We build welding machines and sell them from a catalogue to shops that make frames, racks and trailers.
Those shops can't find enough welders, so we need a six-axis, hollow-wrist arc welding robot arm, complete with stand, wire feeder, spool and torch.

1. We need 400 a year. We are a foundry with a machine shop. We have no gear grinder, and our boring heads stop at 100 mm; larger seats are honed.
2. Reach is 2,012 mm, from the waist axis to the wrist centre. Payload is 6 kg, with its centre up to 150 mm ahead of the tool face and 100 mm off its axis.
3. Work lies on tables 700 to 900 mm high. The stand bolts to concrete within 800 mm square.
4. Travel: waist ±150°; shoulder 135° forward and 85° back from upright; elbow 70° down and 130° up from level; forearm roll ±170°; wrist bend ±90°; tool roll ±180°.
5. Speed: 140°/s at waist, shoulder and elbow; 270°/s forearm roll; 300°/s wrist bend; 480°/s tool roll.
6. Repeatability is ±0.1 mm at the tool face.
7. The wrist enters frames, so it may be 250 mm wide at most. Its 26 mm torch cable must not catch on fixtures.
8. It welds at 350 A, 60% duty, with an air-cooled torch. No welding current may enter the arm.
9. It carries our feeder (four M6 on 90 × 98 mm) and a 15 kg wire spool, 270 mm across, 100 mm wide, with a 52 mm bore.
10. Our tools fit a 55 mm spigot with a 45 mm recess and six M4 on a 62 mm circle.
11. A separate cabinet holds six 220 V servo drives, the largest for 3 kW. When power is cut, the arm must hold its pose under full load.
12. Without stand and welding equipment the arm weighs at most 330 kg, for a workshop hoist.
13. Protection is IP54.

# The design

**What the brief loads the arm with**

The hardest case is the arm stretched level with 6 kg at the tool. The load's centre then lies 250 mm ahead of the wrist centre and 100 mm to the side, so it bends the wrist with 59 N × 0.27 m = 16 N m.

For the shoulder I estimate 46 kg for the upper arm, 42 kg for the elbow with the feeder, 21 kg for the forearm and 4 kg for the wrist. The moment is 9.81 × (46 × 0.37 + 42 × 0.78 + 21 × 1.45 + 4 × 1.85 + 6 × 2.10) = 980 N m. At the elbow, forearm, wrist and payload give 9.81 × (21 × 0.72 + 4 × 1.12 + 6 × 1.37) = 273 N m. The elbow's own 35 kg, some 0.1 m ahead of its axis, bring that to about 310 N m. These masses must be confirmed by weighing.

**Dividing up 2,012 mm**

The shoulder stands 160 mm ahead of the waist axis, the upper arm is 730 mm long, and the forearm runs 1,106 mm along an axis 190 mm above the elbow. Reach is 160 + 730 + √(190² + 1,106²) = 2,012 mm.

The longest reach lies at shoulder height. With the base on the floor that would be 470 mm, below the tables. A 545 mm stand lifts it to 1,015 mm. The stand is a 228.6 mm square tube between 19 mm plates, with eight gussets and eight M20 anchors. Its top threads and dowel holes are cut after welding.

**An upper arm on one side only**

A forked upper arm would hold both shoulder and elbow from two sides. But the shoulder motor stands 157 mm out of the far side of the head, and the second cheek would have to swing round it. I hang the arm on one side, and each reducer's main bearings carry the overhang.

The arm is a hollow ductile iron casting, about 130 × 76 mm at its waist with 14 mm walls. As a box it has a section modulus near 149 cm³, so the shoulder's peak of 3,060 N m gives about 21 MPa, a little more with the rounded corners. Stiffness decides here, not strength, so iron is right.

Past the elbow each added kilogram costs about 14 N m at the shoulder. Elbow housing, forearm tube, fork and wrist frame are therefore aluminium A356, at well under half of iron's density.

**Getting the torch cable through the forearm**

A cable slung over the forearm catches on fixtures, so it runs inside. The usual way to drive a wrist is by concentric tubes from motors behind the elbow. With 40 mm clear for the cable, two tubes with 3 mm walls and 1 mm gaps need 56 mm. The forearm's hollow reducer has a 46 mm bore.

I put the two wrist motors in the hump of the fork instead, and drive forward by belts over 309 and 222 mm. The price is two motors' weight on the forearm.

If the cable took both forearm and tool roll, it would twist up to 400° in 1.2 m. A swivel in the torch mount takes the tool's share and leaves 190°.

**Six drives**

| Axis | Reduction | Load | Rated drive torque |
|---|---|---|---|
| Waist | 119.4 | acceleration | 880 N m |
| Shoulder | 121 | 980 N m | 1,225 N m |
| Elbow | 105 | 310 N m | 400 N m |
| Forearm roll | 87.5 | about 17 N m | 72 N m |
| Wrist bend | 80 | about 17 N m | 34 N m |
| Tool roll | 50 | 6 N m | 15 N m |

The first three have cycloidal reducers, the wrist axes strain wave units. With the masses above, the stretched arm has about 151 kg m² about the waist. The peak of 2,450 N m brings that alone to 160°/s in some 0.17 s; the turret and the motor's rotor add to it.

The waist reducer is hollow, so that the harness rises through its middle. Its motor stands beside it and drives a 24 to 78 tooth pair. We can't grind gears, so these are hobbed last, in steel that is already tempered, and no quench moves the flanks.

**The wrist between two beams**

The wrist-bend reducer carries one side of the wrist frame. A 70 × 85 mm ball bearing carries the other, running on the case of the tool-roll reducer. That reducer lies on the bend axis and turns the flange through a spur pair and a bevel pair.

An eccentric axle sets the spur mesh and a shim the bevel mesh, each to 0.02 mm of play. The small spur gears are case-hardened, and their flanks go out for grinding. At both wrist belts a short shaft in its own bearings keeps the belt's pull off the wave generator.

**What 400 a year asks of the shapes**

The arm's large bodies and domed covers are sand castings with 1.5° of draft on most walls and 3 mm of stock on most machined faces. Their seats for the first four reducers run from 112 to 199 mm and are honed. The four aluminium bodies go out for T6 before machining. Guards and brackets are laser-cut sheet or plate; shafts, sleeves and flanges are turned. Motors, reducers, belts, bearings, the bevel set and the welding equipment are bought.

**Keeping 350 A out of the bearings**

At 60% duty, 350 A heats like 350 × √0.6 = 271 A without a break. The supply lead has 70 mm² of copper and the torch cable 72 mm², so both carry under 4 A/mm².

A phenolic adapter separates torch and flange: the flange screws lie sunk in it, and the torch's screws end in blind inserts. The feeder stands on 12 mm of acetal with insulating bushes, and the wire leaves the spool through a plastic connector.

The spool sits on the turret. At the elbow its 15.7 kg would take 112 N m of the 245 N m that the shoulder has spare.

**Harnesses that turn with the joints**

In the waist, 580 mm of harness takes the twist. It then climbs the outside of the arm in conduit to a cover on the elbow. A separate wrist harness plugs in there and crosses the forearm joint in a greased three-turn coil. It is a wear part, so it can be changed alone.

**Building and servicing it**

The turret and waist reducer are bolted to the base from below, and this unit goes on the stand. Shoulder drive and upper arm follow, then the elbow, built on the bench. Tube, fork and wrist come next, then the wrist motors with their belts, whose slotted plates set the tension. Torch, feeder and spool go on last.

Grease plugs are reached from outside. Gauge pins, and a key at the tool, reset the zeros.

**Check against the brief**

1. Shop limits: met, with T6 and flank grinding sent out. Volume: not shown yet; the moulding, machining and honing hours of one arm must be set against 400 a year.
2. Reach: met, 2,012 mm. Payload: met on the estimated masses.
3. Tables: met, with the shoulder at 1,015 mm. Stand: met, 700 mm square.
4. Travel: met. Waist ±165°, shoulder 155° and 100°, elbow 80° and 150°, forearm ±190°, wrist −105° to +110°, tool ±210°. Cable life at these ends is to be tested.
5. Speed: met by motor speed and ratio, at 160, 160, 169, 301, 338 and 535°/s.
6. Repeatability: to be tested, and the tightest target. The waist gears' 0.14 mm of play becomes 0.14 / 78 / 36.75 × 2,112 = 0.10 mm at the tool face, or ±0.05 mm. Seat tolerances can raise that to ±0.08 mm. The reducers' lost motion and the other axes come on top, and must be measured together on a finished arm before release. If the total passes ±0.1 mm, the waist motor needs an adjustable seat to close the mesh.
7. Wrist: met, 220 mm at its widest. Torch cable: inside from the elbow's back to the fork, then between its beams; how far it bows out there at full wrist bend is to be tested.
8. Current: copper sized; heating inside the sleeves to be tested. The torch is bought for 350 A; its maker must confirm 60% duty. Insulation: met in the layout, to be proved by a voltage test.
9. Feeder and spool: met, with four M6 on 90 × 98 mm and a 51.4 mm holder for the 270 × 100 mm spool.
10. Tool face: met, with a 55 mm spigot, a 45 mm recess and six M4 on a 62 mm circle.
11. Drives: met, the largest motor is 3 kW. Holding: met; the shoulder brake gives 22 × 121 = 2,660 N m and the elbow's 8 × 105 = 840 N m, and the last three hold at least four times their load.
12. Mass: met at an estimated 291 kg.
13. IP54: to be tested. Several reducer faces rely on liquid gasket.

Two points stay open at the ends of travel. Waist, shoulder and elbow have hard stops, but a crash at full speed crushes the polyurethane sleeve and bends the pin, and both must then be renewed. The buyer has yet to say whether that will do. The last three axes have no hard stops and rely on the controller's limits. They need stops, or a safety-rated limit in the cabinet.

design.py (build123d, millimetres) builds the pieces and their assembly, and ends with product, the parts list, where each made piece names the folder of its shop programs. Its other words: bodies: what moves as one, the first standing still; joins: how the copies of a body hold; joints: a tree, each at 0 in the pose drawn; couples: gears, screws, belts and cables; cables: drawn only; order: each copy with the way it comes from, and how far; show: about six seconds of the product at work; stands: false if it is held, hung or bolted down; mounted: what a wall, door or bench holds; yearly: how many are made in a year; spec: the ratings, loads, sizes and flows of such a product; drives: what moves each axis; tools: tool points with their payload; unit: two parts of one bought reducer or screw; harnesses: wires and cables with their ends, holds and runs, cut to length; tolerances: datums, sizes and fits that matter, by piece. Part 1 of 6:

FILE: design.py
"""Six-axis hollow-wrist arc welding robot, 2,012 mm reach, 6 kg, on its pedestal, with wire feeder, spool and torch."""
import functools
import math
from bisect import bisect
from collections import namedtuple
from itertools import accumulate

from build123d import *


# An outline is a list of corners (u, v) or (u, v, radius); a turned profile is a list of (r, z) or (r, z, chamfer).
# On a side "+X" or "-X", u and v are y and z; on "+Y" or "-Y", x and z; on "+Z" or "-Z", x and y.
Cut = namedtuple("Cut", "name kind side top floor spots d", defaults=(0,))  # a machined feature: face, pocket, bore, seat, spigot, groove, spot, drill, sink, ream or tap
Motor = namedtuple("Motor", "square circle screw flange pilot pilot_h shaft shaft_l key stator brake length rotor sockets plugs")
Cycloid = namedtuple("Cycloid", "flange_d flange_t body back front carrier face bore case_holes case_screw output_holes output_screw")
FlatWave = namedtuple("FlatWave", "body length pilot pilot_h output output_h case_holes case_screw grip output_holes output_screw mouth cover_holes cam_bore cam_holes")
Belt = namedtuple("Belt", "pitch width teeth driver driven land depth back")
Gear = namedtuple("Gear", "module teeth width backlash")


def polar(circle, count, start=0, centre=(0, 0)):
    return [toward(circle / 2, start + k * 360 / count, centre) for k in range(count)]


def toward(length, angle, origin=(0, 0)):
    return origin[0] + length * math.cos(math.radians(angle)), origin[1] + length * math.sin(math.radians(angle))


def oblong(u0, u1, v0, v1, radius=0):
    return [(u0, v0, radius), (u1, v0, radius), (u1, v1, radius), (u0, v1, radius)]


def grid(us, vs):
    return [(u, v) for u in us for v in vs]


def swung(corners, angle, origin=(0, 0)):
    return [(*toward(c[1], angle + 90, toward(c[0], angle, origin)), *c[2:]) for c in corners]


def both_sides(corners):
    return corners + [(c[0], -c[1], *c[2:]) for c in corners[::-1]]


def inset(corners, step, least=1):
    """The outline moved inward by step; it runs counter-clockwise."""
    moved = []
    for a, b, c in zip(corners[-1:] + corners, corners, corners[1:] + corners[:1]):
        before, after = math.atan2(b[1] - a[1], b[0] - a[0]), math.atan2(c[1] - b[1], c[0] - b[0])
        turn = math.remainder(after - before, math.tau)
        moved.append((*toward(step / math.cos(turn / 2), math.degrees(before + turn / 2) + 90, b), max(b[2] - math.copysign(1, turn) * step, least)))
    return moved


def tip_radius(gear):
    return gear.module * (gear.teeth / 2 + 1)


def belt_span(belt):
    spare = belt.pitch * (belt.teeth - (belt.driver + belt.driven) / 2)
    return (spare + math.sqrt(spare ** 2 - 2 * ((belt.driven - belt.driver) * belt.pitch / math.pi) ** 2)) / 4


PEDESTAL_H = 545
J2_X, J2_Z = 160, 470
UPPER_ARM = 730
ELBOW_RISE = 190
FOREARM_L = 1106
FLANGE_X = 100
J3_POSE, J4_POSE, J5_POSE = 1, -10, 44

# ---- Shop standards
DRAFT = 1.5
STOCK = 3  # on cast faces that are machined
LEAD = 0.5  # lead-in chamfer
FIT, WIDE_FIT = 0.03, 0.08  # off a spigot's diameter: close, and easy
OVERCUT = 12  # a cut clears all stock this far above its face
GASKET_T, GASKET_GAP = 1, 0.8  # as cut, and squeezed
PITCH = {3: 0.5, 4: 0.7, 5: 0.8, 6: 1, 8: 1.25, 10: 1.5, 12: 1.75, 16: 2, 20: 1.5, 32: 1.5}  # from 20 up: gland threads, EN 60423
CLEAR = {3: 3.4, 4: 4.5, 5: 5.5, 6: 6.6, 8: 9, 10: 11, 12: 13.5, 16: 18}
CAP_HEAD = {3: (5.5, 2.5), 4: (7, 3), 5: (8.5, 4), 6: (10, 5), 8: (13, 6), 10: (16, 8), 12: (18, 10), 16: (24, 14)}  # ISO 4762: across, key
WASHER = {4: (4.3, 9, 0.8), 6: (6.4, 12, 1.6), 8: (8.4, 16, 1.6)}  # ISO 7089: bore, outside, thickness
DRILL_POINT = 140
BORING_HEAD = 100  # the largest seat that is fine-bored; larger ones are honed, those on one axis in one holding
SHEET_THIN, SHEET_THICK, PLATE_T = 1.52, 3.04, 6.35
BEND_R = 4
CLIP_T, CLIP_LEG = 2.3, 2  # rubber-lined P-clips

# ---- Pedestal
FLOOR_PLATE, TOP_PLATE, PEDESTAL_T = 700, 400, 19.05
COLUMN, COLUMN_WALL, COLUMN_R = 228.6, 9.525, 19
COLUMN_H = PEDESTAL_H - 2 * PEDESTAL_T
GUSSET, GUSSET_T, GUSSET_OFFSET = [(0, 0), (135, 0), (135, 6), (6, 125), (0, 125)], 9.53, 85
ANCHOR_D, ANCHOR_H = 20, 82
ANCHORS = [spot for spot in grid((-305, 0, 305), (-305, 0, 305)) if any(spot)]
VENT_D, COLUMN_CLIP = 40, (0, 260)
FLOOR_EARTH, BASE_EARTH, EARTH_SEAT, LUG_T, LOCK_WASHER_T = (-90, 320), (20, 183), 26, 1, 0.7
FLOOR_PLATE_CUTS = [Cut("earth screw", "tap", "+Z", PEDESTAL_T, -2, [FLOOR_EARTH], 6)]
COLUMN_CUTS = [Cut("clip screw", "tap", "-X", -COLUMN / 2, COLUMN_WALL + 2 - COLUMN / 2, [COLUMN_CLIP], 6)]

# ---- Bought drive units; a socket is (across, behind the flange)
J1_MOTOR = Motor(130, 145, 8, 12, 110, 6, 24, 55, 8, 100, 35, 163, 78, ((-24, 118), (-24, 149)), ("M23", "M17"))
J2_MOTOR = J1_MOTOR._replace(stator=128, length=191, sockets=((24, 146), (24, 177)))
J3_MOTOR = Motor(100, 115, 8, 10, 95, 3, 19, 55, 6, 118, 36, 182, 54, ((-24, 136), (-24, 168)), ("M23", "M17"))
J4_MOTOR = Motor(60, 70, 4, 7, 50, 3, 14, 30, 5, 67, 28, 114, 32, ((-11, 105), (11, 105)), ("M12 power", "M12 8"))  # it stands in the open, so its plugs are sealed
J5_MOTOR = J4_MOTOR._replace(shaft=11, key=4, stator=50, length=97, sockets=((12, 58), (12, 68)), plugs=("Micro-Fit 2x3", "DF11 2x4"))
J6_MOTOR = Motor(40, 46, 3, 5, 30, 2.5, 8, 25, 3, 68, 28, 115, 22, ((0, 18), (0, 27)), J5_MOTOR.plugs)
SHAFT_SHOULDER = 1  # holds a gear off the motor's front face
J1_REDUCER = Cycloid(250, 22, 199, 22, 42, 176, 50, 73, [spot for k, spot in enumerate(polar(233, 16)) if k % 8], 10, polar(132, 9), 12)
J2_CLUSTERS = [toward(r, cluster + angle) for cluster in (60, 180, 300) for r, angle in ((66, -24), (66, -8), (66, 8), (66, 24), (47, -12), (47, 12))]
J2_REDUCER = Cycloid(222, 20, 186, 37, 39, 160, 43, 44, polar(204, 16, 11.25), 10, J2_CLUSTERS, 10)
J3_CLUSTERS = [toward(42, cluster + angle) for cluster in (30, 150, 270) for angle in (-27, 0, 27)]
J3_REDUCER = Cycloid(159, 16, 130, 30, 31, 112, 35, 36, polar(145, 16, 11.25), 6, J3_CLUSTERS, 10)
J5_REDUCER = FlatWave(85, 27, 64, 4, 56, 11, polar(75, 8, 22.5), 4, 18, polar(36, 8), 6, 62, polar(74, 8), 24, polar(30, 4))
J6_REDUCER = FlatWave(70, 22, 54, 2, 46, 4, polar(62, 6, 30), 3, 15, polar(28, 6), 4, 50, polar(60, 6), 20, polar(26, 4))
J4_BELT = Belt(5, 15, 100, 32, 56, 0.57, 2.1, 1.1)
J5_BELT = Belt(3, 9, 246, 40, 40, 0.38, 1.2, 0.8)
J6_BELT = J5_BELT._replace(teeth=188)
PULLEY_RIM, PULLEY_HUB = 1.2, 6

# ---- Hard stops of J1 to J3: a pressed-in pin in a polyurethane sleeve meets a cast lug, at J1 a stouter dog. At full speed the sleeve crushes, then the pin bends, and both are renewed
STOP_D, STOP_PRESS, STOP_HEAD_D, STOP_HEAD_T, STOP_SHANK, ELBOW_STOP_SHANK = 25, 0.06, 31, 3, 35, 40
BUFFER_D, BUFFER_H = 42, 27
STOP_PIN, ELBOW_STOP_PIN = ([(0, -shank), ((STOP_D + STOP_PRESS) / 2, -shank, 1), ((STOP_D + STOP_PRESS) / 2, BUFFER_H), (STOP_HEAD_D / 2, BUFFER_H, LEAD),
                             (STOP_HEAD_D / 2, BUFFER_H + STOP_HEAD_T, LEAD), (0, BUFFER_H + STOP_HEAD_T)] for shank in (STOP_SHANK, ELBOW_STOP_SHANK))

# ---- Zeroing: at an axis's zero a gauge pin passes through a reamed hole in each of its two links; at J6 a key enters two slots
ZERO_PIN, WRIST_ZERO_PIN, ZERO_KEY = 8, 6, 5

# ---- Lifting, by eye bolts DIN 580, whose threads are blanked by screws in service: the robot hangs from four M12, two in the base's foot and two in the turret's tail;
# the turret alone from those in its tail and one on its head; the M8 on the elbow lifts the elbow alone
EYE_THREAD, EYE_DEPTH, EYE_COLLAR = 12, 22, 32

# ---- Base, from its underside
FOOT, FOOT_T, RELIEF, FOOT_PAD = 390, 28, 6, 84
FOOT_BOLTS = grid((-170, 170), (-170, 170))
FOOT_DOWELS = [(135, -175), (135, 175)]
BASE_EYES = [(172, -125), (172, 125)]
TOP_PLATE_CUTS = [Cut("foot bolts", "tap", "+Z", PEDESTAL_T, -4, FOOT_BOLTS, 16), Cut("dowels", "ream", "+Z", PEDESTAL_T, -2, FOOT_DOWELS, 11.97)]
GUARD_R, GUARD_TAIL, GUARD_LOW, GUARD_TOP = 166, -128, 31, 172
GUARD_SCREWS, GUARD_HOLE = grid([-111], (48, 86, 124)), 6
BOX_TOP, BOX_BACK = 145, -242
BOX_PLAN = both_sides([(-248, -150, 9), (-131, -150, 4), (-131, -172, 9), (-91, -172, 9), (-91, -118, 20), (-126, -55, 40)])
BOX_ROOM = both_sides([(-262, -126, 8), (-122, -126, 10), (-148, -66, 9)])
DECK_LOW, DECK_TOP, BOSS_TOP, BOSS_R, CHAMBER_R = 92, 112, 117, 103, 82
BOTTOM_COVER_D, BOTTOM_SEAT, BOTTOM_SCREWS = 204, RELIEF + 2, polar(186, 4, 45)
BULKHEAD_X, BULKHEAD, BULKHEAD_SCREWS, BULKHEAD_EYE = -145, oblong(-52, 52, 25, 89, 8), [(-43, 57), (43, 57)], (0, 57)
GROMMET_HOLE, BUNDLE_D, WELD_BUNDLE_D, CONDUIT_D, GUIDE_D, MOTOR_BUNDLE_D, WRIST_BUNDLE_D, SENSOR_LEAD_D = 32, 22, 22, 35, 45, 12, 9, 5
J1_STOP, J1_STOP_SEAT = (-151, 0), BOX_TOP - 2
J1_MOTOR_ANGLE = 132
J1_ZERO = [toward(178, J1_MOTOR_ANGLE)]
J1_OUTPUT_BOLTS = swung(J1_REDUCER.output_holes, J1_MOTOR_ANGLE)
J1_CASE_BOLTS = swung(J1_REDUCER.case_holes, J1_MOTOR_ANGLE)
J1_OUTLET, J1_OUTLET_SEAT, J1_DRAIN_Y = (-22, 102), 97, 48  # reached through the guard
J1_GALLERY_D, J1_GALLERY_DEPTH, J1_CRANKS, J1_CRANK_D = 112, 2.5, polar(124, 3, 20), 22  # old grease leaves by the carrier's crank bores and a ring gallery
SLEEVE_D, SLEEVE_BORE, SLEEVE_FLANGE, SLEEVE_FLANGE_T = 70, 62, 84, 6
SLEEVE_SEAT = DECK_TOP - SLEEVE_FLANGE_T - 1.5  # an O-ring seals the flange and presses it against the carrier
BASE_TOOLING = [Cut("drain and tooling holes", "drill", "+Z", FOOT_T, RELIEF - 2, [toward(148, angle) for angle in (-112, -65, -22, 22, 65, 112)], 6.8)]
BASE_CUTS = [
    Cut("feet", "face", "-Z", -STOCK, 0, oblong(-200, 200, -200, 200)),
    Cut("bottom cover seat", "bore", "-Z", RELIEF, BOTTOM_SEAT, [(0, 0)], BOTTOM_COVER_D + 4),
    Cut("bottom cover screws", "tap", "-Z", BOTTOM_SEAT, BOTTOM_SEAT + 10, BOTTOM_SCREWS, 5),
    Cut("carrier bolt seats", "spot", "-Z", DECK_LOW - STOCK, DECK_LOW, J1_OUTPUT_BOLTS, 20),
    Cut("grease drain", "drill", "+Z", DECK_TOP, J1_OUTLET[1] - 4, [(J1_OUTLET[0], J1_DRAIN_Y)], 8.5),
    Cut("plug seat", "spot", "+Y", BOSS_R + 1, J1_OUTLET_SEAT, [J1_OUTLET], 17),
    Cut("grease outlet", "tap", "+Y", J1_OUTLET_SEAT, J1_OUTLET_SEAT - 12, [J1_OUTLET], 8),
    Cut("grease way", "drill", "+Y", J1_OUTLET_SEAT, J1_DRAIN_Y, [J1_OUTLET], 5),
    Cut("foot dowels", "drill", "-Z", 0, FOOT_T + 2, FOOT_DOWELS, 12.2),
    Cut("boss top", "bore", "+Z", BOSS_TOP + STOCK, BOSS_TOP, [(0, 0)], 2 * BOSS_R + 6),
    Cut("J1 carrier seat", "seat", "+Z", BOSS_TOP, DECK_TOP, [(0, 0)], J1_REDUCER.carrier),
    Cut("grease gallery", "bore", "+Z", DECK_TOP, DECK_TOP - J1_GALLERY_DEPTH, [(0, 0)], J1_GALLERY_D),
    Cut("sleeve seat", "seat", "+Z", DECK_TOP - J1_GALLERY_DEPTH, SLEEVE_SEAT, [(0, 0)], SLEEVE_FLANGE),
    Cut("cable way", "bore", "+Z", SLEEVE_SEAT, DECK_LOW - 5, [(0, 0)], SLEEVE_D),
    Cut("carrier bolts", "drill", "+Z", DECK_TOP, DECK_LOW - 1, J1_OUTPUT_BOLTS, CLEAR[12]),
    Cut("foot bolt seats", "spot", "+Z", FOOT_T, FOOT_T - 2, FOOT_BOLTS, 32),
    Cut("lifting eye seats", "spot", "+Z", FOOT_T, FOOT_T - 2, BASE_EYES, EYE_COLLAR),
    Cut("lifting eye threads", "tap", "-Z", 0, FOOT_T + 4, BASE_EYES, EYE_THREAD),
    Cut("earth lug seat", "spot", "+Z", FOOT_T, EARTH_SEAT, [BASE_EARTH], 27),
    Cut("earth screw", "tap", "+Z", EARTH_SEAT, EARTH_SEAT - 13, [BASE_EARTH], 6),
    Cut("foot bolts", "drill", "-Z", 0, FOOT_T + 1, FOOT_BOLTS, CLEAR[16]),
    Cut("buffer seat", "bore", "+Z", BOX_TOP, J1_STOP_SEAT, [J1_STOP], BUFFER_D + 4),
    Cut("stop pin socket", "seat", "+Z", J1_STOP_SEAT, J1_STOP_SEAT - STOP_SHANK, [J1_STOP], STOP_D),
    Cut("J1 zero", "ream", "+Z", GUARD_TOP, GUARD_TOP - 14, J1_ZERO, ZERO_PIN),
    Cut("lid face", "face", "-X", BOX_BACK - 6, BOX_BACK, oblong(-160, 160, 0, 150)),
    Cut("lid screws", "tap", "-X", BOX_BACK, BOX_BACK + 11, LID_SCREWS := grid((-136, 136), (20, 131)), 5),
    Cut("bulkhead seat", "pocket", "-X", BULKHEAD_X - STOCK, BULKHEAD_X, oblong(-56, 56, 22, 92, 11)),
    Cut("bulkhead screws", "tap", "-X", BULKHEAD_X, BULKHEAD_X + 11, BULKHEAD_SCREWS, 5),
    *[cut for side, s in (("-Y", -1), ("+Y", 1)) for cut in (
        Cut("guard seat", "face", side, s * (GUARD_R + 6), s * GUARD_R, oblong(-140, -82, FOOT_T + 0.5, 155)),
        Cut("guard screws", "tap", side, s * GUARD_R, s * (GUARD_R - 10), GUARD_SCREWS, 5))]]

# ---- Connector lid and battery board
LID, LID_RIM, LID_FACE, LID_FLOOR, COVER_WALL = oblong(-147, 147, 7, 144, 10), BOX_BACK - GASKET_GAP, -298, -291, 6
PANEL_SOCKETS, SOCKET_SPANS = [(-68, 104), (-68, 47)], (103, 83)  # power, encoders: heavy-duty housings of sizes 16B and 10B, screws on 103 x 32 and 83 x 32
SOCKET_SCREWS = [grid((-span / 2, span / 2), (-16, 16)) for span in SOCKET_SPANS]
SOCKET_CUTOUTS, SOCKET_H, SOCKET_TAIL = [oblong(8.5 - span / 2, span / 2 - 8.5, -18, 18, 4.5) for span in SOCKET_SPANS], 28, 10
BOARD, BOARD_T, BOARD_AT, BOARD_X = (112, 92), 1.6, (62, 76), -283
BOARD_HOLES, CELL_HOLDERS = grid((-51, 51), (-41, 41)), [(-18, 32), (-18, 13)]
HOLDER_PEGS = [spot for holder in CELL_HOLDERS for spot in swung([(2.75, 6), (49.25, -6)], 0, holder)]
BOARD_SCREWS = swung(BOARD_HOLES, 0, BOARD_AT)
PANEL_SCREWS = [spot for socket, screws in zip(PANEL_SOCKETS, SOCKET_SCREWS) for spot in swung(screws, 0, socket)]
LID_CUTS = [
    Cut("rim", "face", "+X", LID_RIM + STOCK, LID_RIM, inset(LID, -10)),
    Cut("board posts", "spot", "+X", BOARD_X + 2, BOARD_X, BOARD_SCREWS, 12),
    Cut("board screws", "tap", "+X", BOARD_X, BOARD_X - 7.5, BOARD_SCREWS, 3),
    Cut("panel", "face", "-X", LID_FACE - 2, LID_FACE, inset(LID, -10)),
    *[Cut("socket cut-out", "pocket", "-X", LID_FACE, LID_FLOOR + 1, swung(cutout, 0, socket)) for socket, cutout in zip(PANEL_SOCKETS, SOCKET_CUTOUTS)],
    Cut("socket screws", "tap", "-X", LID_FACE, LID_FLOOR + 2, PANEL_SCREWS, 4),
    Cut("screw seats", "spot", "-X", LID_FACE, LID_FACE + 5, LID_SCREWS, 10),
    Cut("lid screws", "drill", "-X", LID_FACE + 5, LID_RIM + 1, LID_SCREWS, CLEAR[5])]

# ---- Turret, from the base's underside
J1_SEAT = DECK_TOP + J1_REDUCER.face
DISC_R, DISC_LOW, PLINTH_TOP, PLINTH_SIDE = 168, 176, 250, 167
PLINTH = [(-238, 0, 300), (-230, -108, 22), (-70, -136, 90), (60, -116, 45), (100, 0, 60), (40, 170, 30), (-222, 170, 22)]
TRAY_ROOM = [(-224, 0, 200), (-217, -94, 12), (-142, -106, 12), (-138, 0, 200), (-143, 140, 12), (-211, 140, 12)]
HEAD_R, HEAD_BACK, J2_SEAT, J2_MOTOR_SEAT = 122, 72, -52, 38
J2_ROOM_FLOOR = 15  # the motor's screw holes end blind, short of the grease
NECK = [(186, 22, 152, -128, 112, 2.6, 0), (215, 36, 196, -118, 98, 3, 0), (245, 41, 224, -100, 78, 4, 0), (300, 46, 243, -70, 52, 5, 0),
        (355, 48, 259, -49, 39, 6, 0), (410, 48, 272, -47, 36, 6, 0), (468, 46, 279, -47, 36, 6, 0)]  # z; x from, to; y from, to
NECK_ROOM = [(238, 56, 200, -80, 60, 3.6, 0), (270, 57, 217, -69, 50, 4.4, 0), (300, 60, 228, -55, 38, 5, 0), (355, 61, 245, -35, 26, 6, 0), (410, 61, 258, -34, 23, 6, 0)]
NECK_WINDOW = oblong(-24, 16, 292, 404, 8)
NECK_RIB, NECK_RIB_CREST = swung(oblong(0, 190, -12, 12, 8), 41, (75, 200)), [(0, 180), (-137, 180), (-62, 335), (0, 335)]
FLANK_PAD, FLANK_PAD_FACE, FRONT_LUG = oblong(64, 104, 200, 232, 4), -132, oblong(150, 196, 180, 228, 5)
J1_PINION, J1_GEAR = Gear(2, 24, 20, 0.07), Gear(2, 78, 18, 0.07)  # hobbed last in tempered steel, so that no quench moves the flanks
J1_MOTOR_AT = toward(J1_GEAR.module * (J1_PINION.teeth + J1_GEAR.teeth) / 2, J1_MOTOR_ANGLE)
J1_MOTOR_SCREWS = polar(J1_MOTOR.circle, 4, J1_MOTOR_ANGLE + 45, J1_MOTOR_AT)
J1_GEAR_Z, J1_GEAR_BORE, J1_GEAR_SCREWS, J1_SEAL_Z = PLINTH_TOP - J1_MOTOR.shaft_l, 84, polar(99, 6), 222
J2_AT = (J2_X, J2_Z)
J2_CASE_BOLTS, J2_MOTOR_SCREWS = swung(J2_REDUCER.case_holes, 0, J2_AT), polar(J2_MOTOR.circle, 4, 45, J2_AT)
J1_DOG, DOG_D, DOG_SEAT, DOG_L = (143, 0), 28, DISC_LOW + 1, 64
STOP_DOG = [(0, -STOP_SHANK), ((DOG_D + STOP_PRESS) / 2, -STOP_SHANK, 1), ((DOG_D + STOP_PRESS) / 2, DOG_L - STOP_SHANK, 1), (0, DOG_L - STOP_SHANK)]
J2_LUG, J2_LUG_ANGLES, J2_LUG_TOP = oblong(128, 166, -20, 20, 7), (-64, -135), -88
J2_ZERO_ANGLE, J2_ZERO_EAR, J2_ZERO_FACE = 127, oblong(104, 142, -13, 13, 11), J2_SEAT + 1
J2_ZERO = [toward(130, J2_ZERO_ANGLE)]
HARNESS_LUG, HARNESS_CLIP = oblong(10, 50, 478, 502, 6), (19, 490)  # the harness is clamped high over the waist, to spread its twist
SKIRT_PAD, SKIRT_FACE, SKIRT_CLIPS = oblong(-28, 52, DISC_LOW + 0.5, 201, 8), -170, grid((-12, 36), [189])
J1_INLET, J2_OUTLETS = [(-66, -40)], polar(148, 2, 90, J2_AT)  # J2 is filled until grease stands at the upper port, and drained by the lower
TAIL_EYES, HEAD_EYE, HEAD_EYE_SEAT = [(-175, -98), (-185, 115)], [(J2_X, 8)], J2_Z + HEAD_R - 2
TURRET_CLIPS = [(-35, -108), (-108, -104)]  # conduit, welding bundle
TAIL_X, TAIL_FOOT, TAIL_W, TAIL_H, TAIL_R, TAIL_EYE = -232, -162, 160, 118, 30, 52
TAIL_SCREWS = grid([-200], (-60, 60)) + [(-175, 0)]
SUPPORT_L, SUPPORT_W, SUPPORT_LOW, SUPPORT_TOP = 155, 32, 8, 33  # an arm on the tail bracket, to which the welding bundle is tied
SUPPORT_SCREWS, SUPPORT_TIES = [(-8, 16), (8, 16)], {"outer tie": 140, "inner tie": 75}
SPOOL_AT, SPOOL_D, SPOOL_W, SPOOL_BORE = (-165, 395), 270, 100, 52
SPOOL_BRACKET_T, SPOOL_GAP = 9.53, 10
TAB_AT, TAB_ANGLE, TAB_W, TAB_R = (-315, 532), 30, 36, 15  # the bracket's tip is bent over the spool, square to the wire that pays off its rear
TAB_EYE, TAB_HOLE = (-30, SPOOL_GAP + SPOOL_W / 2), 20.5  # along the bend, and off the bracket's face: in the middle plane of the coil
TAB = [(-TAB_W / 2, TAB_R), (TAB_W / 2, TAB_R), (TAB_W / 2, 28, 20), (TAB_EYE[0] + 14, TAB_EYE[1] + 19, 15), (TAB_EYE[0] - 20, TAB_EYE[1] + 19, 15), (TAB_EYE[0] - 20, 44, 15), (-TAB_W / 2, 24, 10)]
SPOOL_BRACKET = [(-198, 196, 6), (-111, 196, 6), (-111, 400, 60), (-129, 454, 40), (-184, 498, 80),
                 *swung([(TAB_W / 2, -8, 15), (TAB_W / 2, 0), (-TAB_W / 2, 0), (-TAB_W / 2, -8, 15)], TAB_ANGLE, TAB_AT), (-205, 465, 25), (-205, 300, 80)]
CONNECTOR_NOSE, CONNECTOR_THREAD, WIRE_CONDUIT_D = 42, 19, 10
SPOOL_FOOT_SCREWS, SPOOL_HUB_SCREWS = [(-180, 220), (-130, 220)], polar(38, 2, 90, SPOOL_AT)
TURRET_TOOLING = [Cut("tooling holes", "drill", "+Z", 206, DISC_LOW - 4, [toward(156, angle) for angle in (-108, -88, -64, 56)], 6.8)]
TURRET_CUTS = [
    Cut("J1 case face", "bore", "-Z", J1_SEAT - 6, J1_SEAT, [(0, 0)], J1_REDUCER.flange_d + 8),
    Cut("J1 case seat", "seat", "-Z", J1_SEAT, J1_SEAT + J1_REDUCER.back + 2, [(0, 0)], J1_REDUCER.body),
    Cut("seal face", "bore", "-Z", J1_SEAL_Z - 4, J1_SEAL_Z - 1, [(0, 0)], 102),
    Cut("sleeve seal seat", "seat", "-Z", J1_SEAL_Z - 1, J1_SEAL_Z + 10, [(0, 0)], 90),
    Cut("sleeve way", "bore", "-Z", J1_SEAL_Z + 10, PLINTH_TOP + 10, [(0, 0)], SLEEVE_D + 2),
    Cut("J1 case bolts", "tap", "-Z", J1_SEAT, J1_SEAT + 21, J1_CASE_BOLTS, 10),
    Cut("stop dog face", "bore", "-Z", J1_SEAT, DOG_SEAT, [J1_DOG], DOG_D + 4),
    Cut("stop dog socket", "seat", "-Z", DOG_SEAT, DOG_SEAT + STOP_SHANK, [J1_DOG], DOG_D),
    Cut("plinth", "pocket", "+Z", PLINTH_TOP + 7, PLINTH_TOP, oblong(-250, -8, -148, 182, 11)),
    Cut("J1 motor face", "pocket", "+Z", PLINTH_TOP + 7, PLINTH_TOP, oblong(-50, 21, 42, 182, 11)),
    Cut("clip face", "pocket", "+Z", PLINTH_TOP + 7, PLINTH_TOP, oblong(-50, 12, -148, -70, 11)),
    Cut("J1 zero", "ream", "+Z", PLINTH_TOP, DISC_LOW, J1_ZERO, ZERO_PIN),
    Cut("J1 motor pilot", "seat", "+Z", PLINTH_TOP, PLINTH_TOP - 7, [J1_MOTOR_AT], J1_MOTOR.pilot),
    Cut("pinion room", "bore", "+Z", PLINTH_TOP - 7, J1_GEAR_Z - 4, [J1_MOTOR_AT], 58),
    Cut("J1 motor screws", "tap", "+Z", PLINTH_TOP, PLINTH_TOP - 16, J1_MOTOR_SCREWS, 8),
    Cut("grease inlet", "tap", "+Z", PLINTH_TOP, PLINTH_TOP - 12, J1_INLET, 8),
    Cut("grease way", "drill", "+Z", PLINTH_TOP, J1_SEAL_Z - 6, J1_INLET, 5),
    Cut("clip and bracket screws", "tap", "+Z", PLINTH_TOP, PLINTH_TOP - 12, TURRET_CLIPS + TAIL_SCREWS, 6),
    Cut("tail lifting eye threads", "tap", "+Z", PLINTH_TOP, PLINTH_TOP - EYE_DEPTH, TAIL_EYES, EYE_THREAD),
    Cut("head lifting eye seat", "spot", "+Z", HEAD_EYE_SEAT + STOCK, HEAD_EYE_SEAT, HEAD_EYE, EYE_COLLAR),
    Cut("head lifting eye thread", "tap", "+Z", HEAD_EYE_SEAT, HEAD_EYE_SEAT - EYE_DEPTH, HEAD_EYE, EYE_THREAD),
    Cut("J2 case face", "bore", "-Y", J2_SEAT - STOCK, J2_SEAT, [J2_AT], 2 * HEAD_R + 2),
    Cut("J2 case seat", "seat", "-Y", J2_SEAT, J2_SEAT + J2_REDUCER.back + 2, [J2_AT], J2_REDUCER.body),
    Cut("J2 motor pilot", "seat", "-Y", J2_ROOM_FLOOR, J2_MOTOR_SEAT + 5, [J2_AT], J2_MOTOR.pilot),
    Cut("J2 case bolts", "tap", "-Y", J2_SEAT, J2_SEAT + 18, J2_CASE_BOLTS, 10),
    Cut("J2 zero", "ream", "-Y", J2_ZERO_FACE, J2_ZERO_FACE + 14, swung(J2_ZERO, 0, J2_AT), ZERO_PIN),
    Cut("harness lug", "pocket", "-Y", -STOCK, 0, swung(oblong(-17, 11, -20, 20, 7), 0, HARNESS_CLIP)),
    Cut("harness clip screw", "tap", "-Y", 0, 12, [HARNESS_CLIP], 6),
    Cut("skirt pad", "face", "-Y", SKIRT_FACE - STOCK, SKIRT_FACE, SKIRT_PAD),
    Cut("skirt clip screws", "tap", "-Y", SKIRT_FACE, SKIRT_FACE + 12, SKIRT_CLIPS, 6),
    Cut("J2 motor face", "bore", "+Y", J2_MOTOR_SEAT + 4, J2_MOTOR_SEAT, [J2_AT], 176),
    Cut("J2 motor screws", "tap", "+Y", J2_MOTOR_SEAT, J2_MOTOR_SEAT - 15, J2_MOTOR_SCREWS, 8),
    Cut("grease level port and drain", "tap", "+Y", J2_MOTOR_SEAT, J2_ROOM_FLOOR - 3, J2_OUTLETS, 8),
    Cut("spool bracket face", "face", "+Y", PLINTH_SIDE + STOCK, PLINTH_SIDE, oblong(-230, 50, 170, 262)),
    Cut("spool bracket screws", "tap", "+Y", PLINTH_SIDE, PLINTH_SIDE - 19, SPOOL_FOOT_SCREWS, 10)]
SLEEVE_H = PLINTH_TOP - DECK_TOP + SLEEVE_FLANGE_T
SLEEVE = [(SLEEVE_BORE / 2, 0, 1.5), ((SLEEVE_FLANGE - WIDE_FIT) / 2, 0, LEAD), ((SLEEVE_FLANGE - WIDE_FIT) / 2, SLEEVE_FLANGE_T), (SLEEVE_D / 2, SLEEVE_FLANGE_T), (SLEEVE_D / 2, SLEEVE_H, 1), (SLEEVE_BORE / 2, SLEEVE_H, 1.5)]
J1_GEAR_CUTS = [Cut("screw seats", "spot", "+Z", J1_GEAR.width, 11, J1_GEAR_SCREWS, 11), Cut("screws", "drill", "+Z", 11, -1, J1_GEAR_SCREWS, CLEAR[6])]
J1_PINION_L, J1_PINION_HUB, J1_KEYWAY, J1_SET_SCREW_Z = J1_MOTOR.shaft_l - J1_MOTOR.pilot_h - SHAFT_SHOULDER, 43, 15.3, 35  # DIN 6885 keyway
J1_GEAR_BLANK = [(J1_GEAR_BORE / 2, 0, LEAD), (tip_radius(J1_GEAR), 0, LEAD), (tip_radius(J1_GEAR), J1_GEAR.width, LEAD), (J1_GEAR_BORE / 2, J1_GEAR.width, LEAD)]
J1_PINION_BLANK = [(J1_MOTOR.shaft / 2 + 0.01, 0, LEAD), (tip_radius(J1_PINION), 0, LEAD), (tip_radius(J1_PINION), J1_PINION.width, LEAD), (J1_PINION_HUB / 2, J1_PINION.width),
                   (J1_PINION_HUB / 2, J1_PINION_L, LEAD), (J1_MOTOR.shaft / 2 + 0.01, J1_PINION_L, LEAD)]
INPUT_SET_SCREW, INPUT_GEAR_END = 20, -88  # input gears of J2 and J3
J1_PINION_CUTS = [Cut("set screw", "tap", "+X", J1_PINION_HUB / 2, J1_KEYWAY - 3, [(0, J1_SET_SCREW_Z)], 5)]

# ---- Upper arm, from the J2 axis
ARM_FACE, ARM_PARTING, ARM_FLOOR, ARM_PAD, ARM_WALL = J2_SEAT - J2_REDUCER.face, -115, -123, -176, 14
ARM = [(-98, -98, 98, -140, -99), (4, -98, 98, -146, -99), (60, -99, 84, -154, -99), (130, -106, 46, -168, -99), (200, -118, 22, -174, -99), (300, -129, 5, -175, -99),
       (400, -132, 0, -175, -99), (500, -125, 5, -175, -99), (570, -112, 17, -172, -99), (640, -92, 40, -160, -99), (690, -79, 63, -149, -99),
       (728, -72, 72, -143, -99), (802, -72, 72, -138, -99)]  # z; x from, to; y from, to
ARM_ROWS = [(*row, 4.5, ARM_PARTING) for row in ARM]
ARM_ROOM = [(*row, 4.5, ARM_PARTING) for row in [(160, -111, 34, -171, -99), *ARM[4:8], (575, -111, 18, -171, -99)]]
SHOULDER_SCOOP, ELBOW_SCOOP = ((0, 0), 88, (-30, 92), 38), ((0, UPPER_ARM), 62, (-32, 634), 38)  # centre and radius of each end
J3_AT = (0, UPPER_ARM)
J2_STOP, J3_STOP, J3_ZERO_ANGLE = toward(150, 108), toward(105, 227, J3_AT), 262
J3_STOP_BOSS = ARM_FACE - ELBOW_STOP_SHANK - 7  # it backs the pin's socket at the edge of the recess
J3_ZERO, J3_ZERO_EAR = [toward(94, J3_ZERO_ANGLE)], oblong(68, 106, -13, 13, 11)
J3_OUTPUT_BOLTS = swung(J3_CLUSTERS, 0, J3_AT)
CORE_HOLES, CORE_HOLE_D, CORE_PLUG_Y = [(-58, 260), (-62, 470)], 52, -101.5
CONDUIT_CLIPS, WELD_CLIPS = [(-24, 195), (-26, 550)], [(-106, 270), (-106, 490)]
ARM_TOOLING = [Cut("tooling holes", "drill", "-Y", ARM_FLOOR, -96, [(-46, 90), (-26, 104), (-30, 655), (-26, 618)], 6.8)]
ARM_CUTS = [
    Cut("hub faces", "face", "+Y", ARM_FACE + 5, ARM_FACE + 2, oblong(-110, 110, -110, 810)),
    Cut("J2 carrier seat", "seat", "+Y", ARM_FACE + 2, ARM_FACE, [(0, 0)], J2_REDUCER.carrier),
    Cut("J3 carrier seat", "seat", "+Y", ARM_FACE + 2, ARM_FACE, [J3_AT], J3_REDUCER.carrier),
    Cut("plug seats", "bore", "+Y", -99, CORE_PLUG_Y, CORE_HOLES, CORE_HOLE_D + 8),
    Cut("core holes", "bore", "+Y", -99, -116, CORE_HOLES, CORE_HOLE_D),
    Cut("carrier bolts", "drill", "+Y", ARM_FACE, ARM_FLOOR - 1, J2_CLUSTERS + J3_OUTPUT_BOLTS, CLEAR[10]),
    Cut("J2 stop pin socket", "seat", "+Y", ARM_FACE + 2, ARM_FACE + 2 - STOP_SHANK, [J2_STOP], STOP_D),
    Cut("J3 stop pin socket", "seat", "+Y", ARM_FACE + 2, ARM_FACE + 2 - ELBOW_STOP_SHANK, [J3_STOP], STOP_D),
    Cut("J3 stop pin knock-out hole", "drill", "+Y", ARM_FACE + 2 - ELBOW_STOP_SHANK, J3_STOP_BOSS - 16, [J3_STOP], 8.5),
    Cut("J2 zero", "ream", "+Y", -99, -166, J2_ZERO, ZERO_PIN),
    Cut("J3 zero", "ream", "+Y", -99, ARM_FLOOR - 1, swung(J3_ZERO, 0, J3_AT), ZERO_PIN),
    Cut("bolt seats", "spot", "-Y", ARM_FLOOR, ARM_FLOOR + 8, J2_CLUSTERS + J3_OUTPUT_BOLTS, 17),
    Cut("plug seats", "spot", "-Y", ARM_FLOOR, ARM_FLOOR + 2, [(0, 0), J3_AT], 17),
    Cut("grease inlets", "tap", "-Y", ARM_FLOOR + 2, ARM_FLOOR + 14, [(0, 0), J3_AT], 8),
    Cut("grease ways", "drill", "-Y", ARM_FLOOR + 2, ARM_FACE + 1, [(0, 0), J3_AT], 5),
    Cut("clip pads", "face", "-Y", ARM_PAD - STOCK, ARM_PAD, oblong(-140, 20, 160, 590)),
    Cut("clip screws", "tap", "-Y", ARM_PAD, ARM_PAD + 12, CONDUIT_CLIPS + WELD_CLIPS, 6)]

# ---- Motor plates, from the motor's axis, with the belt toward +u
MOTOR_PLATE_T, PLATE_TRAVEL, SLOT_W = 4.76, 6, 4.5
PLATE_60, PLATE_60_SLOTS = [(-55, 0, 8), (-31, -31, 5), (50, -31, 5), (50, 31, 5), (-31, 31, 5)], [(-41, 0), (41, -22), (41, 22)]
PLATE_40, PLATE_40_SLOTS = [(45, 0, 7), (22, 22, 5), (-40, 22, 5), (-40, -22, 5), (22, -22, 5)], [(31, 0), (-31, -15), (-31, 15)]
J4_PLATE, J4_PLATE_SLOTS, J4_GASKET = oblong(-57, 57, -37, 37, 10), grid((-48, 48), (-22, 22)), oblong(-39, 39, -36, 36, 12)
WINDOW_60, WINDOW_40 = oblong(-34, 34, -31, 31, 7), oblong(-24, 24, -21, 21, 5)
PLATE_60_SEAT, PLATE_40_SEAT = ([(u + math.copysign(PLATE_TRAVEL / 2, u), v, r) for u, v, r in inset(plate, -1)] for plate in (PLATE_60, PLATE_40))

# ---- Elbow, from the J3 axis
J3_SEAT, J3_MOTOR_SEAT, HUB_R = ARM_FACE + J3_REDUCER.face, 28, 84
ELBOW_NECK, ELBOW_NEAR, ELBOW_FAR = [(0, -81, 12), (82, -81, 14), (250, 112, 14), (250, 190, 14), (104, 190, 14), (104, 80, 22), (0, 80, 12)], -56, 45
ELBOW_ROOM = [(98, -38, 9), (236, 120, 9), (236, 150, 9), (181, 150, 9), (181, 91, 9), (120, 86, 9), (98, 58, 9)]
FEEDER_PAD, FEEDER_SCREWS = 99, grid((-128, -52), (-26, 26))
SPACER, SPACER_T = oblong(-148, -36, -40, 40, 8), 15.88  # the tail lies low, so that the tools for the J4 reducer's room pass over it
TAIL_TOP = FEEDER_PAD - SPACER_T
ELBOW_TAIL = [(-150, 57, 8), (-74, 57, 10), (-60, 40, 6), (-25, 40, 6), (-25, TAIL_TOP + 4, 8), (-150, TAIL_TOP + 4, 8)]
TAIL_RIB = [(-150, 76, 6), (-66, -30, 10), (-30, 76, 10)]
J3_LUGS, J3_LUG_RADII, J3_LUG_TOP = ((54, -45, 19), (330, -19, 45)), (50, 89, 121), -87  # angle and flanks; root, inside, outside. A lug bears 145 kN, and the mild pin bends at 56
J3_MOTOR_SCREWS, J3_OUTLET, J3_ZERO_FACE = polar(J3_MOTOR.circle, 4, 45), [(0, -58)], J3_SEAT + 1
J4_AT, BARREL_R, BARREL_REAR_R, BARREL_BACK, BARREL_FRONT = (0, ELBOW_RISE), 82, 96, 80, 285
EYE_BOSS, EYE_SEAT = (202, 0), 286
NECK_BOSS = (110, 20)
J4_ZERO, TUBE_DOWEL = [(0, 75)], [(0, -73)]
J4_MOTOR_AT, J4_PLATE_X, J4_BELT_X = (belt_span(J4_BELT), ELBOW_RISE), 114, 95
BELT_CASE = [(-99, 94, 95), (25, 94, 90), (213, 138, 26), (213, 242, 26), (25, 290, 96), (-99, 290, 98)]
BELT_ROOM = [(30, 138, 11), (201, 150, 11), (201, 230, 11), (30, 242, 11)]
REAR_SCREWS = [toward(94, angle, J4_AT) for angle in (85, 130, 175, 220)] + [(38, 102), (112, 125), (112, 257), (189, 142), (189, 238)]
J4_FLANGE_D, J4_FLANGE_T, J4_BODY, J4_BODY_BACK, J4_INPUT_FACE, J4_OUTPUT_FACE = 175, 14, 140, -40, -48, 30  # hollow strain wave unit of size 40, from the back of its flange
J4_BORE, J4_SHAFT, J4_INPUT_D, J4_OUTPUT_D, J4_RECESS = 46, 55, 64, 118, 60
J4_CASE_HOLES, J4_OUTPUT_HOLES, J4_INPUT_HOLES = polar(158, 12), polar(88, 12), polar(55, 6)
J4_FLANGE_X, J4_CASE_ANGLE = 146, 15
J4_SEAT, J4_INPUT_X, J4_OUTPUT_X = (J4_FLANGE_X + level for level in (J4_FLANGE_T, J4_INPUT_FACE, J4_OUTPUT_FACE))
J4_BEARING, J4_BEARING_X, TUBE_BACK = (110, 140, 16), 255, 301  # 61822; the reducer alone locates J4 endwise, and the spindle slides in this bearing
# The wrist harness crosses J4 in a greased coil between a plastic drum and the spindle's waist, gripped by a bush in the elbow and a clip on the spindle
DRUM_D, DRUM_BORE, DRUM_END, DRUM_SCREW, DRUM_SCREW_SEAT = 139, 133, 248, (232, ELBOW_RISE), -78
COIL_ENTRY, COIL_BUSH_Y, WIRE_EYE_D = (198, ELBOW_RISE + 47), -72, 20
COIL_CLIP_ANGLE, COIL_EXIT = 135, swung(oblong(33, 49, -19, 19, 7.5), 75)
COIL_CLIP = toward(37, COIL_CLIP_ANGLE)
DRUM = [(DRUM_BORE / 2, J4_OUTPUT_X, LEAD), (DRUM_D / 2 - 0.2, J4_OUTPUT_X, LEAD), (DRUM_D / 2 - 0.2, DRUM_END, LEAD), (DRUM_BORE / 2, DRUM_END, LEAD)]
DRUM_CUTS = [Cut("wire way", "bore", "-X", -60, -10, [(COIL_ENTRY[1] - ELBOW_RISE, COIL_ENTRY[0])], WIRE_EYE_D + 4), Cut("screw hole", "drill", "-X", -DRUM_D / 2, 1 - DRUM_BORE / 2, [(0, DRUM_SCREW[0])], CLEAR[5])]
SIDE_PAD, SIDE_TOP, SIDE_SLOPE = -99, -148, 22
SIDE_RIM = SIDE_PAD - GASKET_GAP
SIDE_COVER = [(82, 172, 34), (124, 110, 34), (256, 118, 44), (260, 286, 54), (106, 286, 58)]
SIDE_SCREWS = [(150, 120), (238, 134), (251, 228), (200, 278), (119, 265)]
SIDE_WINDOW, SIDE_PASSAGE = oblong(181, 225, 128, 160, 12), oblong(181, 216, 118, 150, 8)  # the leads of the J3 and J4 motors pass under the drum
MOTOR_GLAND = (166, 70)
ELBOW_CUTS = [
    Cut("cover face", "face", "-Y", SIDE_PAD - STOCK, SIDE_PAD, inset(SIDE_COVER, -16)),
    Cut("J3 case face", "bore", "-Y", J3_SEAT - STOCK, J3_SEAT, [(0, 0)], 2 * HUB_R + 6),
    Cut("J3 case seat", "seat", "-Y", J3_SEAT, J3_SEAT + J3_REDUCER.back + 2, [(0, 0)], J3_REDUCER.body),
    Cut("J3 motor pilot", "seat", "-Y", 4, J3_MOTOR_SEAT + 5, [(0, 0)], J3_MOTOR.pilot),
    Cut("J3 case bolts", "tap", "-Y", J3_SEAT, J3_SEAT + 16, J3_REDUCER.case_holes, 6),
    Cut("J3 zero", "ream", "-Y", J3_ZERO_FACE, J3_ZERO_FACE + 14, J3_ZERO, ZERO_PIN),
    Cut("cover screws", "tap", "-Y", SIDE_PAD, SIDE_PAD + 9, SIDE_SCREWS, 4),
    Cut("way to the wire bush", "bore", "-Y", SIDE_PAD, COIL_BUSH_Y - 1, [COIL_ENTRY], WIRE_EYE_D + 14),
    Cut("wire way", "bore", "-Y", COIL_BUSH_Y - 1, -24, [COIL_ENTRY], WIRE_EYE_D),
    Cut("drum screw seat", "spot", "-Y", SIDE_PAD, DRUM_SCREW_SEAT, [DRUM_SCREW], 11),
    Cut("drum screw", "tap", "-Y", DRUM_SCREW_SEAT, DRUM_SCREW_SEAT + 14, [DRUM_SCREW], 5),
    Cut("J3 motor face", "bore", "+Y", ELBOW_FAR, J3_MOTOR_SEAT, [(0, 0)], 140),
    Cut("J3 motor screws", "tap", "+Y", J3_MOTOR_SEAT, J3_MOTOR_SEAT - 17, J3_MOTOR_SCREWS, 8),
    Cut("grease outlet", "tap", "+Y", J3_MOTOR_SEAT, J3_MOTOR_SEAT - 12, J3_OUTLET, 8),
    Cut("grease way", "drill", "+Y", J3_MOTOR_SEAT, 0, J3_OUTLET, 5),
    Cut("gland seat", "spot", "+Y", ELBOW_FAR, ELBOW_FAR - 2, [MOTOR_GLAND], 29),
    Cut("gland thread", "tap", "+Y", ELBOW_FAR - 2, ELBOW_FAR - 16, [MOTOR_GLAND], 20),
    Cut("stop lug relief", "pocket", "-X", 45, BARREL_BACK, [(-62, 111, 7), (-30, 93.3, 7), (24, 93.3, 7), (24, 126, 7), (-62, 126, 7)]),
    Cut("rear face", "face", "-X", BARREL_BACK - 8, BARREL_BACK, [(-101, 93.3, 96), (219, 93.3, 7), (219, 297, 7), (-101, 297, 7)]),
    Cut("J4 flange room", "bore", "-X", BARREL_BACK, J4_SEAT, [J4_AT], J4_FLANGE_D + 2),
    Cut("drum room", "bore", "-X", J4_SEAT, DRUM_END, [J4_AT], DRUM_D),
    Cut("J4 reducer seat", "seat", "-X", J4_SEAT, J4_OUTPUT_X, [J4_AT], J4_BODY),
    Cut("belt room", "pocket", "-X", BARREL_BACK, J4_PLATE_X, BELT_ROOM),
    Cut("motor window", "pocket", "-X", J4_PLATE_X, J4_PLATE_X + 16, swung(WINDOW_60, 0, J4_MOTOR_AT)),
    Cut("gasket recess", "pocket", "-X", J4_PLATE_X, J4_PLATE_X + GASKET_GAP, swung(inset(J4_GASKET, -0.5), 0, J4_MOTOR_AT)),
    Cut("J4 case screws", "tap", "-X", J4_SEAT, J4_SEAT + 13, swung(J4_CASE_HOLES, J4_CASE_ANGLE, J4_AT), 6),
    Cut("inner motor plate screws", "tap", "-X", J4_PLATE_X, J4_PLATE_X + 8.5, swung(J4_PLATE_SLOTS[:2], 0, J4_MOTOR_AT), 4),
    Cut("outer motor plate screws", "tap", "-X", J4_PLATE_X, J4_PLATE_X + 15, swung(J4_PLATE_SLOTS[2:], 0, J4_MOTOR_AT), 4),
    Cut("rear plate screws", "tap", "-X", BARREL_BACK, BARREL_BACK + 10, REAR_SCREWS, 4),
    Cut("front face", "face", "+X", BARREL_FRONT + 5, BARREL_FRONT, oblong(-90, 90, 100, 280, 80)),
    Cut("J4 bearing and seal seat", "seat", "+X", BARREL_FRONT, J4_BEARING_X, [J4_AT], J4_BEARING[1] + FIT),
    Cut("bearing shoulder", "bore", "+X", J4_BEARING_X, DRUM_END - 2, [J4_AT], DRUM_BORE),
    Cut("J4 zero", "ream", "+X", BARREL_FRONT, BARREL_FRONT - 10, swung(J4_ZERO, 0, J4_AT), WRIST_ZERO_PIN),
    Cut("feeder pad", "face", "+Z", TAIL_TOP + 4, TAIL_TOP, oblong(-160, -20, -54, 54, 10)),
    Cut("lifting eye seat", "spot", "+Z", EYE_SEAT + STOCK, EYE_SEAT, [EYE_BOSS], 25),
    Cut("lifting eye thread", "tap", "+Z", EYE_SEAT, EYE_SEAT - 18, [EYE_BOSS], 8),
    Cut("feeder screws", "tap", "+Z", TAIL_TOP, TAIL_TOP - 18, FEEDER_SCREWS, 8)]
SPACER_CUTS = [Cut("screws", "drill", "+Z", SPACER_T, -1, FEEDER_SCREWS, CLEAR[8])]

SIDE_COVER_CUTS = [
    Cut("rim", "face", "+Y", SIDE_RIM + STOCK, SIDE_RIM, inset(SIDE_COVER, -12)),
    Cut("screw seats", "spot", "-Y", SIDE_RIM - 30, SIDE_RIM - 8, SIDE_SCREWS, 9),
    Cut("screws", "drill", "-Y", SIDE_RIM - 8, SIDE_RIM + 1, SIDE_SCREWS, CLEAR[4]),
    Cut("conduit seat", "spot", "conduit", 0, -1, [(0, 0)], 44),
    Cut("conduit thread", "tap", "conduit", -1, -11, [(0, 0)], 32),
    Cut("gland seat", "spot", "gland", 0, -1, [(0, 0)], 29),
    Cut("gland thread", "tap", "gland", -1, -11, [(0, 0)], 20)]
GUIDE_SCREWS, REAR_FACE = polar(68, 4, 45), BARREL_BACK - GASKET_GAP - PLATE_T
LINER_D, LINER_WALL, LINER_SEAT, LINER_BACK, LINER_L = 50.8, 3.175, 51, J4_OUTPUT_X + 6, 530  # the torch cable runs alone, in plastic from the elbow's back to the fork, where the liner is free to grow
GUIDE_L = round(LINER_BACK - REAR_FACE) + 5
GUIDE_TUBE = [(20, 0, 4), (39, 0, LEAD), (39, 6), (J4_BORE / 2 - 1, 6), (J4_BORE / 2 - 1, GUIDE_L, LEAD), (20, GUIDE_L, 1)]  # the corners' figures are radii
GUIDE_CUTS = [Cut("screws", "drill", "-Z", 0, 7, GUIDE_SCREWS, CLEAR[4])]
REAR_PLATE_CUTS = [Cut("screws", "drill", "+Z", PLATE_T, -1, REAR_SCREWS, CLEAR[4]), Cut("guide tube screws", "tap", "+Z", PLATE_T, -2, swung(GUIDE_SCREWS, 0, J4_AT), 4)]
TUBE_SCREWS = [spot for k in range(4) for spot in swung([(72, -12), (72, 12)], 90 * k)]
SPINDLE_BORE, SPINDLE_WEB_X, SPINDLE_FLANGE_X, SPINDLE_SCREW_X, TUBE_FLANGE_R = 102, 268, BARREL_FRONT + 2, J4_OUTPUT_X + 7.5, 80
SPINDLE = [(J4_SHAFT / 2 + 1, J4_OUTPUT_X - 0.9), ((J4_RECESS - FIT) / 2, J4_OUTPUT_X - 0.9), ((J4_RECESS - FIT) / 2, J4_OUTPUT_X), (53, J4_OUTPUT_X, LEAD), (53, J4_BEARING_X - 4), ((J4_BEARING[0] - FIT) / 2, J4_BEARING_X - 1),
           ((J4_BEARING[0] - FIT) / 2, SPINDLE_FLANGE_X), (TUBE_FLANGE_R, SPINDLE_FLANGE_X, LEAD), (TUBE_FLANGE_R, TUBE_BACK, LEAD), (SPINDLE_BORE / 2, TUBE_BACK, LEAD), (SPINDLE_BORE / 2, SPINDLE_WEB_X),
           (LINER_SEAT / 2, SPINDLE_WEB_X, 1.5), (LINER_SEAT / 2, LINER_BACK + 27), (LINER_D / 2 - 0.1, LINER_BACK + 25), (LINER_D / 2 - 0.1, LINER_BACK),
           (J4_BORE / 2, LINER_BACK), (J4_BORE / 2, J4_OUTPUT_X + 2.5), (J4_SHAFT / 2 + 1, J4_OUTPUT_X + 2.5)]
SPINDLE_WAIST = (31, J4_OUTPUT_X + 14, 60)  # radius, start, width
WAIST_END = sum(SPINDLE_WAIST[1:])
SPINDLE_CUTS = [Cut("output screws", "drill", "-Z", J4_OUTPUT_X, SPINDLE_WAIST[1] + 1, J4_OUTPUT_HOLES, CLEAR[6]), Cut("tube screws", "tap", "+Z", TUBE_BACK, SPINDLE_FLANGE_X - 3, TUBE_SCREWS, 6),
                Cut("wire way", "pocket", "+Z", SPINDLE_WEB_X, WAIST_END - 1, COIL_EXIT), Cut("clip screw", "tap", "+Z", SPINDLE_WEB_X, WAIST_END - 2, [COIL_CLIP], 4),
                Cut("way for the clip screw", "drill", "-Z", J4_OUTPUT_X, SPINDLE_WAIST[1] + 1, [COIL_CLIP], 8),
                Cut("output screw seats", "spot", "+Z", SPINDLE_WEB_X, SPINDLE_SCREW_X, J4_OUTPUT_HOLES, 11),
                Cut("J4 zero", "ream", "+Z", TUBE_BACK, SPINDLE_FLANGE_X - 1, J4_ZERO, WRIST_ZERO_PIN), Cut("tube dowel", "ream", "+Z", TUBE_BACK, TUBE_BACK - 8, TUBE_DOWEL, 5.98)]

# ---- Forearm tube, along the J4 axis from above J3
FORK_BACK = -400
TUBE_FRONT, TUBE_SEAT_X, TUBE_FLAT = FOREARM_L + FORK_BACK, 320, 65.5
TUBE = [(288, -80, 80, -80, 80, 2, 0), (325, -80, 80, -80, 80, 2, 0), (375, -72, 72, -72, 72, 2, 0), (430, -65, 65, -65, 65, 2, 0), (600, -63, 63, -63, 63, 2, 0),
        (650, -64, 64, -65, 62, 2, 0), (685, -69, 69, -73, 62, 2.5, 0), (714, -77, 77, -86, 62, 3.2, 0)]
TUBE_ROOM = [(0, 255), (45, 258), (47, 330), (57, 400), (56, 662), (48, 678), (0, 678)]
TUBE_MOUTH = oblong(-29, 29, -29, 54, 26)
FORK_BOLTS, FORK_DOWELS = [(s * y, z) for s in (-1, 1) for y, z in ((38, 9), (37, -28), (15, -56))], [(-58, -12), (58, -22)]
TUBE_CUTS = [
    Cut("front face", "face", "+X", TUBE_FRONT + 5, TUBE_FRONT, oblong(-85, 85, -95, 70)),
    Cut("fork bolts", "tap", "+X", TUBE_FRONT, TUBE_FRONT - 20, FORK_BOLTS, 8),
    Cut("fork dowels", "ream", "+X", TUBE_FRONT, TUBE_FRONT - 8, FORK_DOWELS, 5.98),
    Cut("spigot end", "face", "-X", TUBE_BACK - 9, TUBE_BACK - 4, oblong(-90, 90, -90, 90, 80)),
    Cut("spigot", "spigot", "-X", TUBE_BACK - 4, TUBE_BACK, [(0, 0)], SPINDLE_BORE - WIDE_FIT),
    *[Cut("screw scallop", "pocket", side, s * TUBE_FLANGE_R, s * TUBE_FLAT, oblong(TUBE_SEAT_X, 445, -27, 27, 7)) for side, s in (("+Z", 1), ("-Z", -1), ("+Y", 1), ("-Y", -1))],
    Cut("spindle dowel", "ream", "-X", TUBE_BACK, TUBE_BACK + 9, TUBE_DOWEL, 6.02),
    Cut("way for the zero pin", "drill", "-X", TUBE_BACK, TUBE_SEAT_X + 1, J4_ZERO, CLEAR[6]),
    Cut("flange screws", "drill", "-X", TUBE_BACK, TUBE_SEAT_X + 1, TUBE_SCREWS, CLEAR[6])]

# ---- Fork and its covers, from the J5 axis
FORK = [(-405, -84, 5), (-384, -84, 12), (-268, -2, 130), (57, -72, 52), (57, 50, 48), (-356, 117, 58), (-386, 64, 4), (-405, 64, 5)]
WRIST_COVER = [(-384, -38, 14), (-268, 0, 130), (55, -69.5, 50), (55, 48, 46), (-355, 115, 56), (-384, 62, 40)]
FORK_SIDE, FORK_GAP, FORK_FLOOR, PLATE_SEAT, COVER_TOP, WRIST_BELT_Y = 76, 60, 67, 65, 107, 90  # half widths
COVER_RIM, COVER_SEAT, COVER_EDGE = FORK_SIDE + GASKET_GAP, 85, 13
COVER_RISE, COVER_RAMP = 3, (-243, -238)  # each cover stands higher at its rear end
COVER_SCREWS = [(-375, -26.5), (-262, 0.5), (-140, -22.5), (-50, -42), (35, -41.5), (39, 37.5), (-30, 57), (-135, 74), (-240, 91), (-373, 72)]
THROAT = [(-381, -115, 8), (85, -115, 8), (85, 120, 8), (-168, 120, 8), (-172, 19, 16), (-381, 19, 8)]
MOTOR_ROOM, MOTOR_ROOM_Y = [(-376, 24, 6), (-179, 24, 10), (-177, 80, 8), (-340, 106, 30), (-376, 56, 10)], 54
HAND_WINDOW = oblong(-368, -262, 30, 84, 20)
J5_BELT_ANGLE, J6_BELT_ANGLE = -11.5, -13.5
J5_MOTOR_AT, J6_MOTOR_AT = toward(-belt_span(J5_BELT), J5_BELT_ANGLE), toward(-belt_span(J6_BELT), J6_BELT_ANGLE)
J5_PLATE_SCREWS, J6_PLATE_SCREWS = swung(PLATE_60_SLOTS, J5_BELT_ANGLE, J5_MOTOR_AT), swung(PLATE_40_SLOTS, J6_BELT_ANGLE, J6_MOTOR_AT)
J5_SEAT, J5_BOSS, J5_BEARING_Y, FORK_WALL_X, WIRE_EYE = -53, -45.5, 66, -384, (0, 41)
J5_BEARING, J5_SEAL = (70, 85, 7), (70, 80, 5)  # 61714, ISO 15; the lip runs on the J6 reducer's case, and keeps water from the bearing and the motors
FORK_BUSH_SEAT, FORK_WAY = FORK_WALL_X - 3, 46
FORK_BUSH = [(19, -5, 4), (LINER_SEAT / 2 + 0.04, -5, LEAD), (LINER_SEAT / 2 + 0.04, 0, LEAD), (FORK_WAY / 2 - 0.1, 0), (FORK_WAY / 2 - 0.1, 6.5), (19, 6.5, 3)]  # trapped by the liner; the corners' figures are radii
J5_RING_Y, J5_RING_D, J5_RING_T, J5_RING_GAP, J5_GROOVE_W = J5_BEARING_Y + J5_BEARING[2] + 0.1, 87.5, 1.2, 12, 1.3  # single-turn spiral retaining ring for a bore of 85
J5_ZERO, J5_EAR, J5_EAR_TOP = [(66, 0)], oblong(40, 75, -10, 10, 8), -73
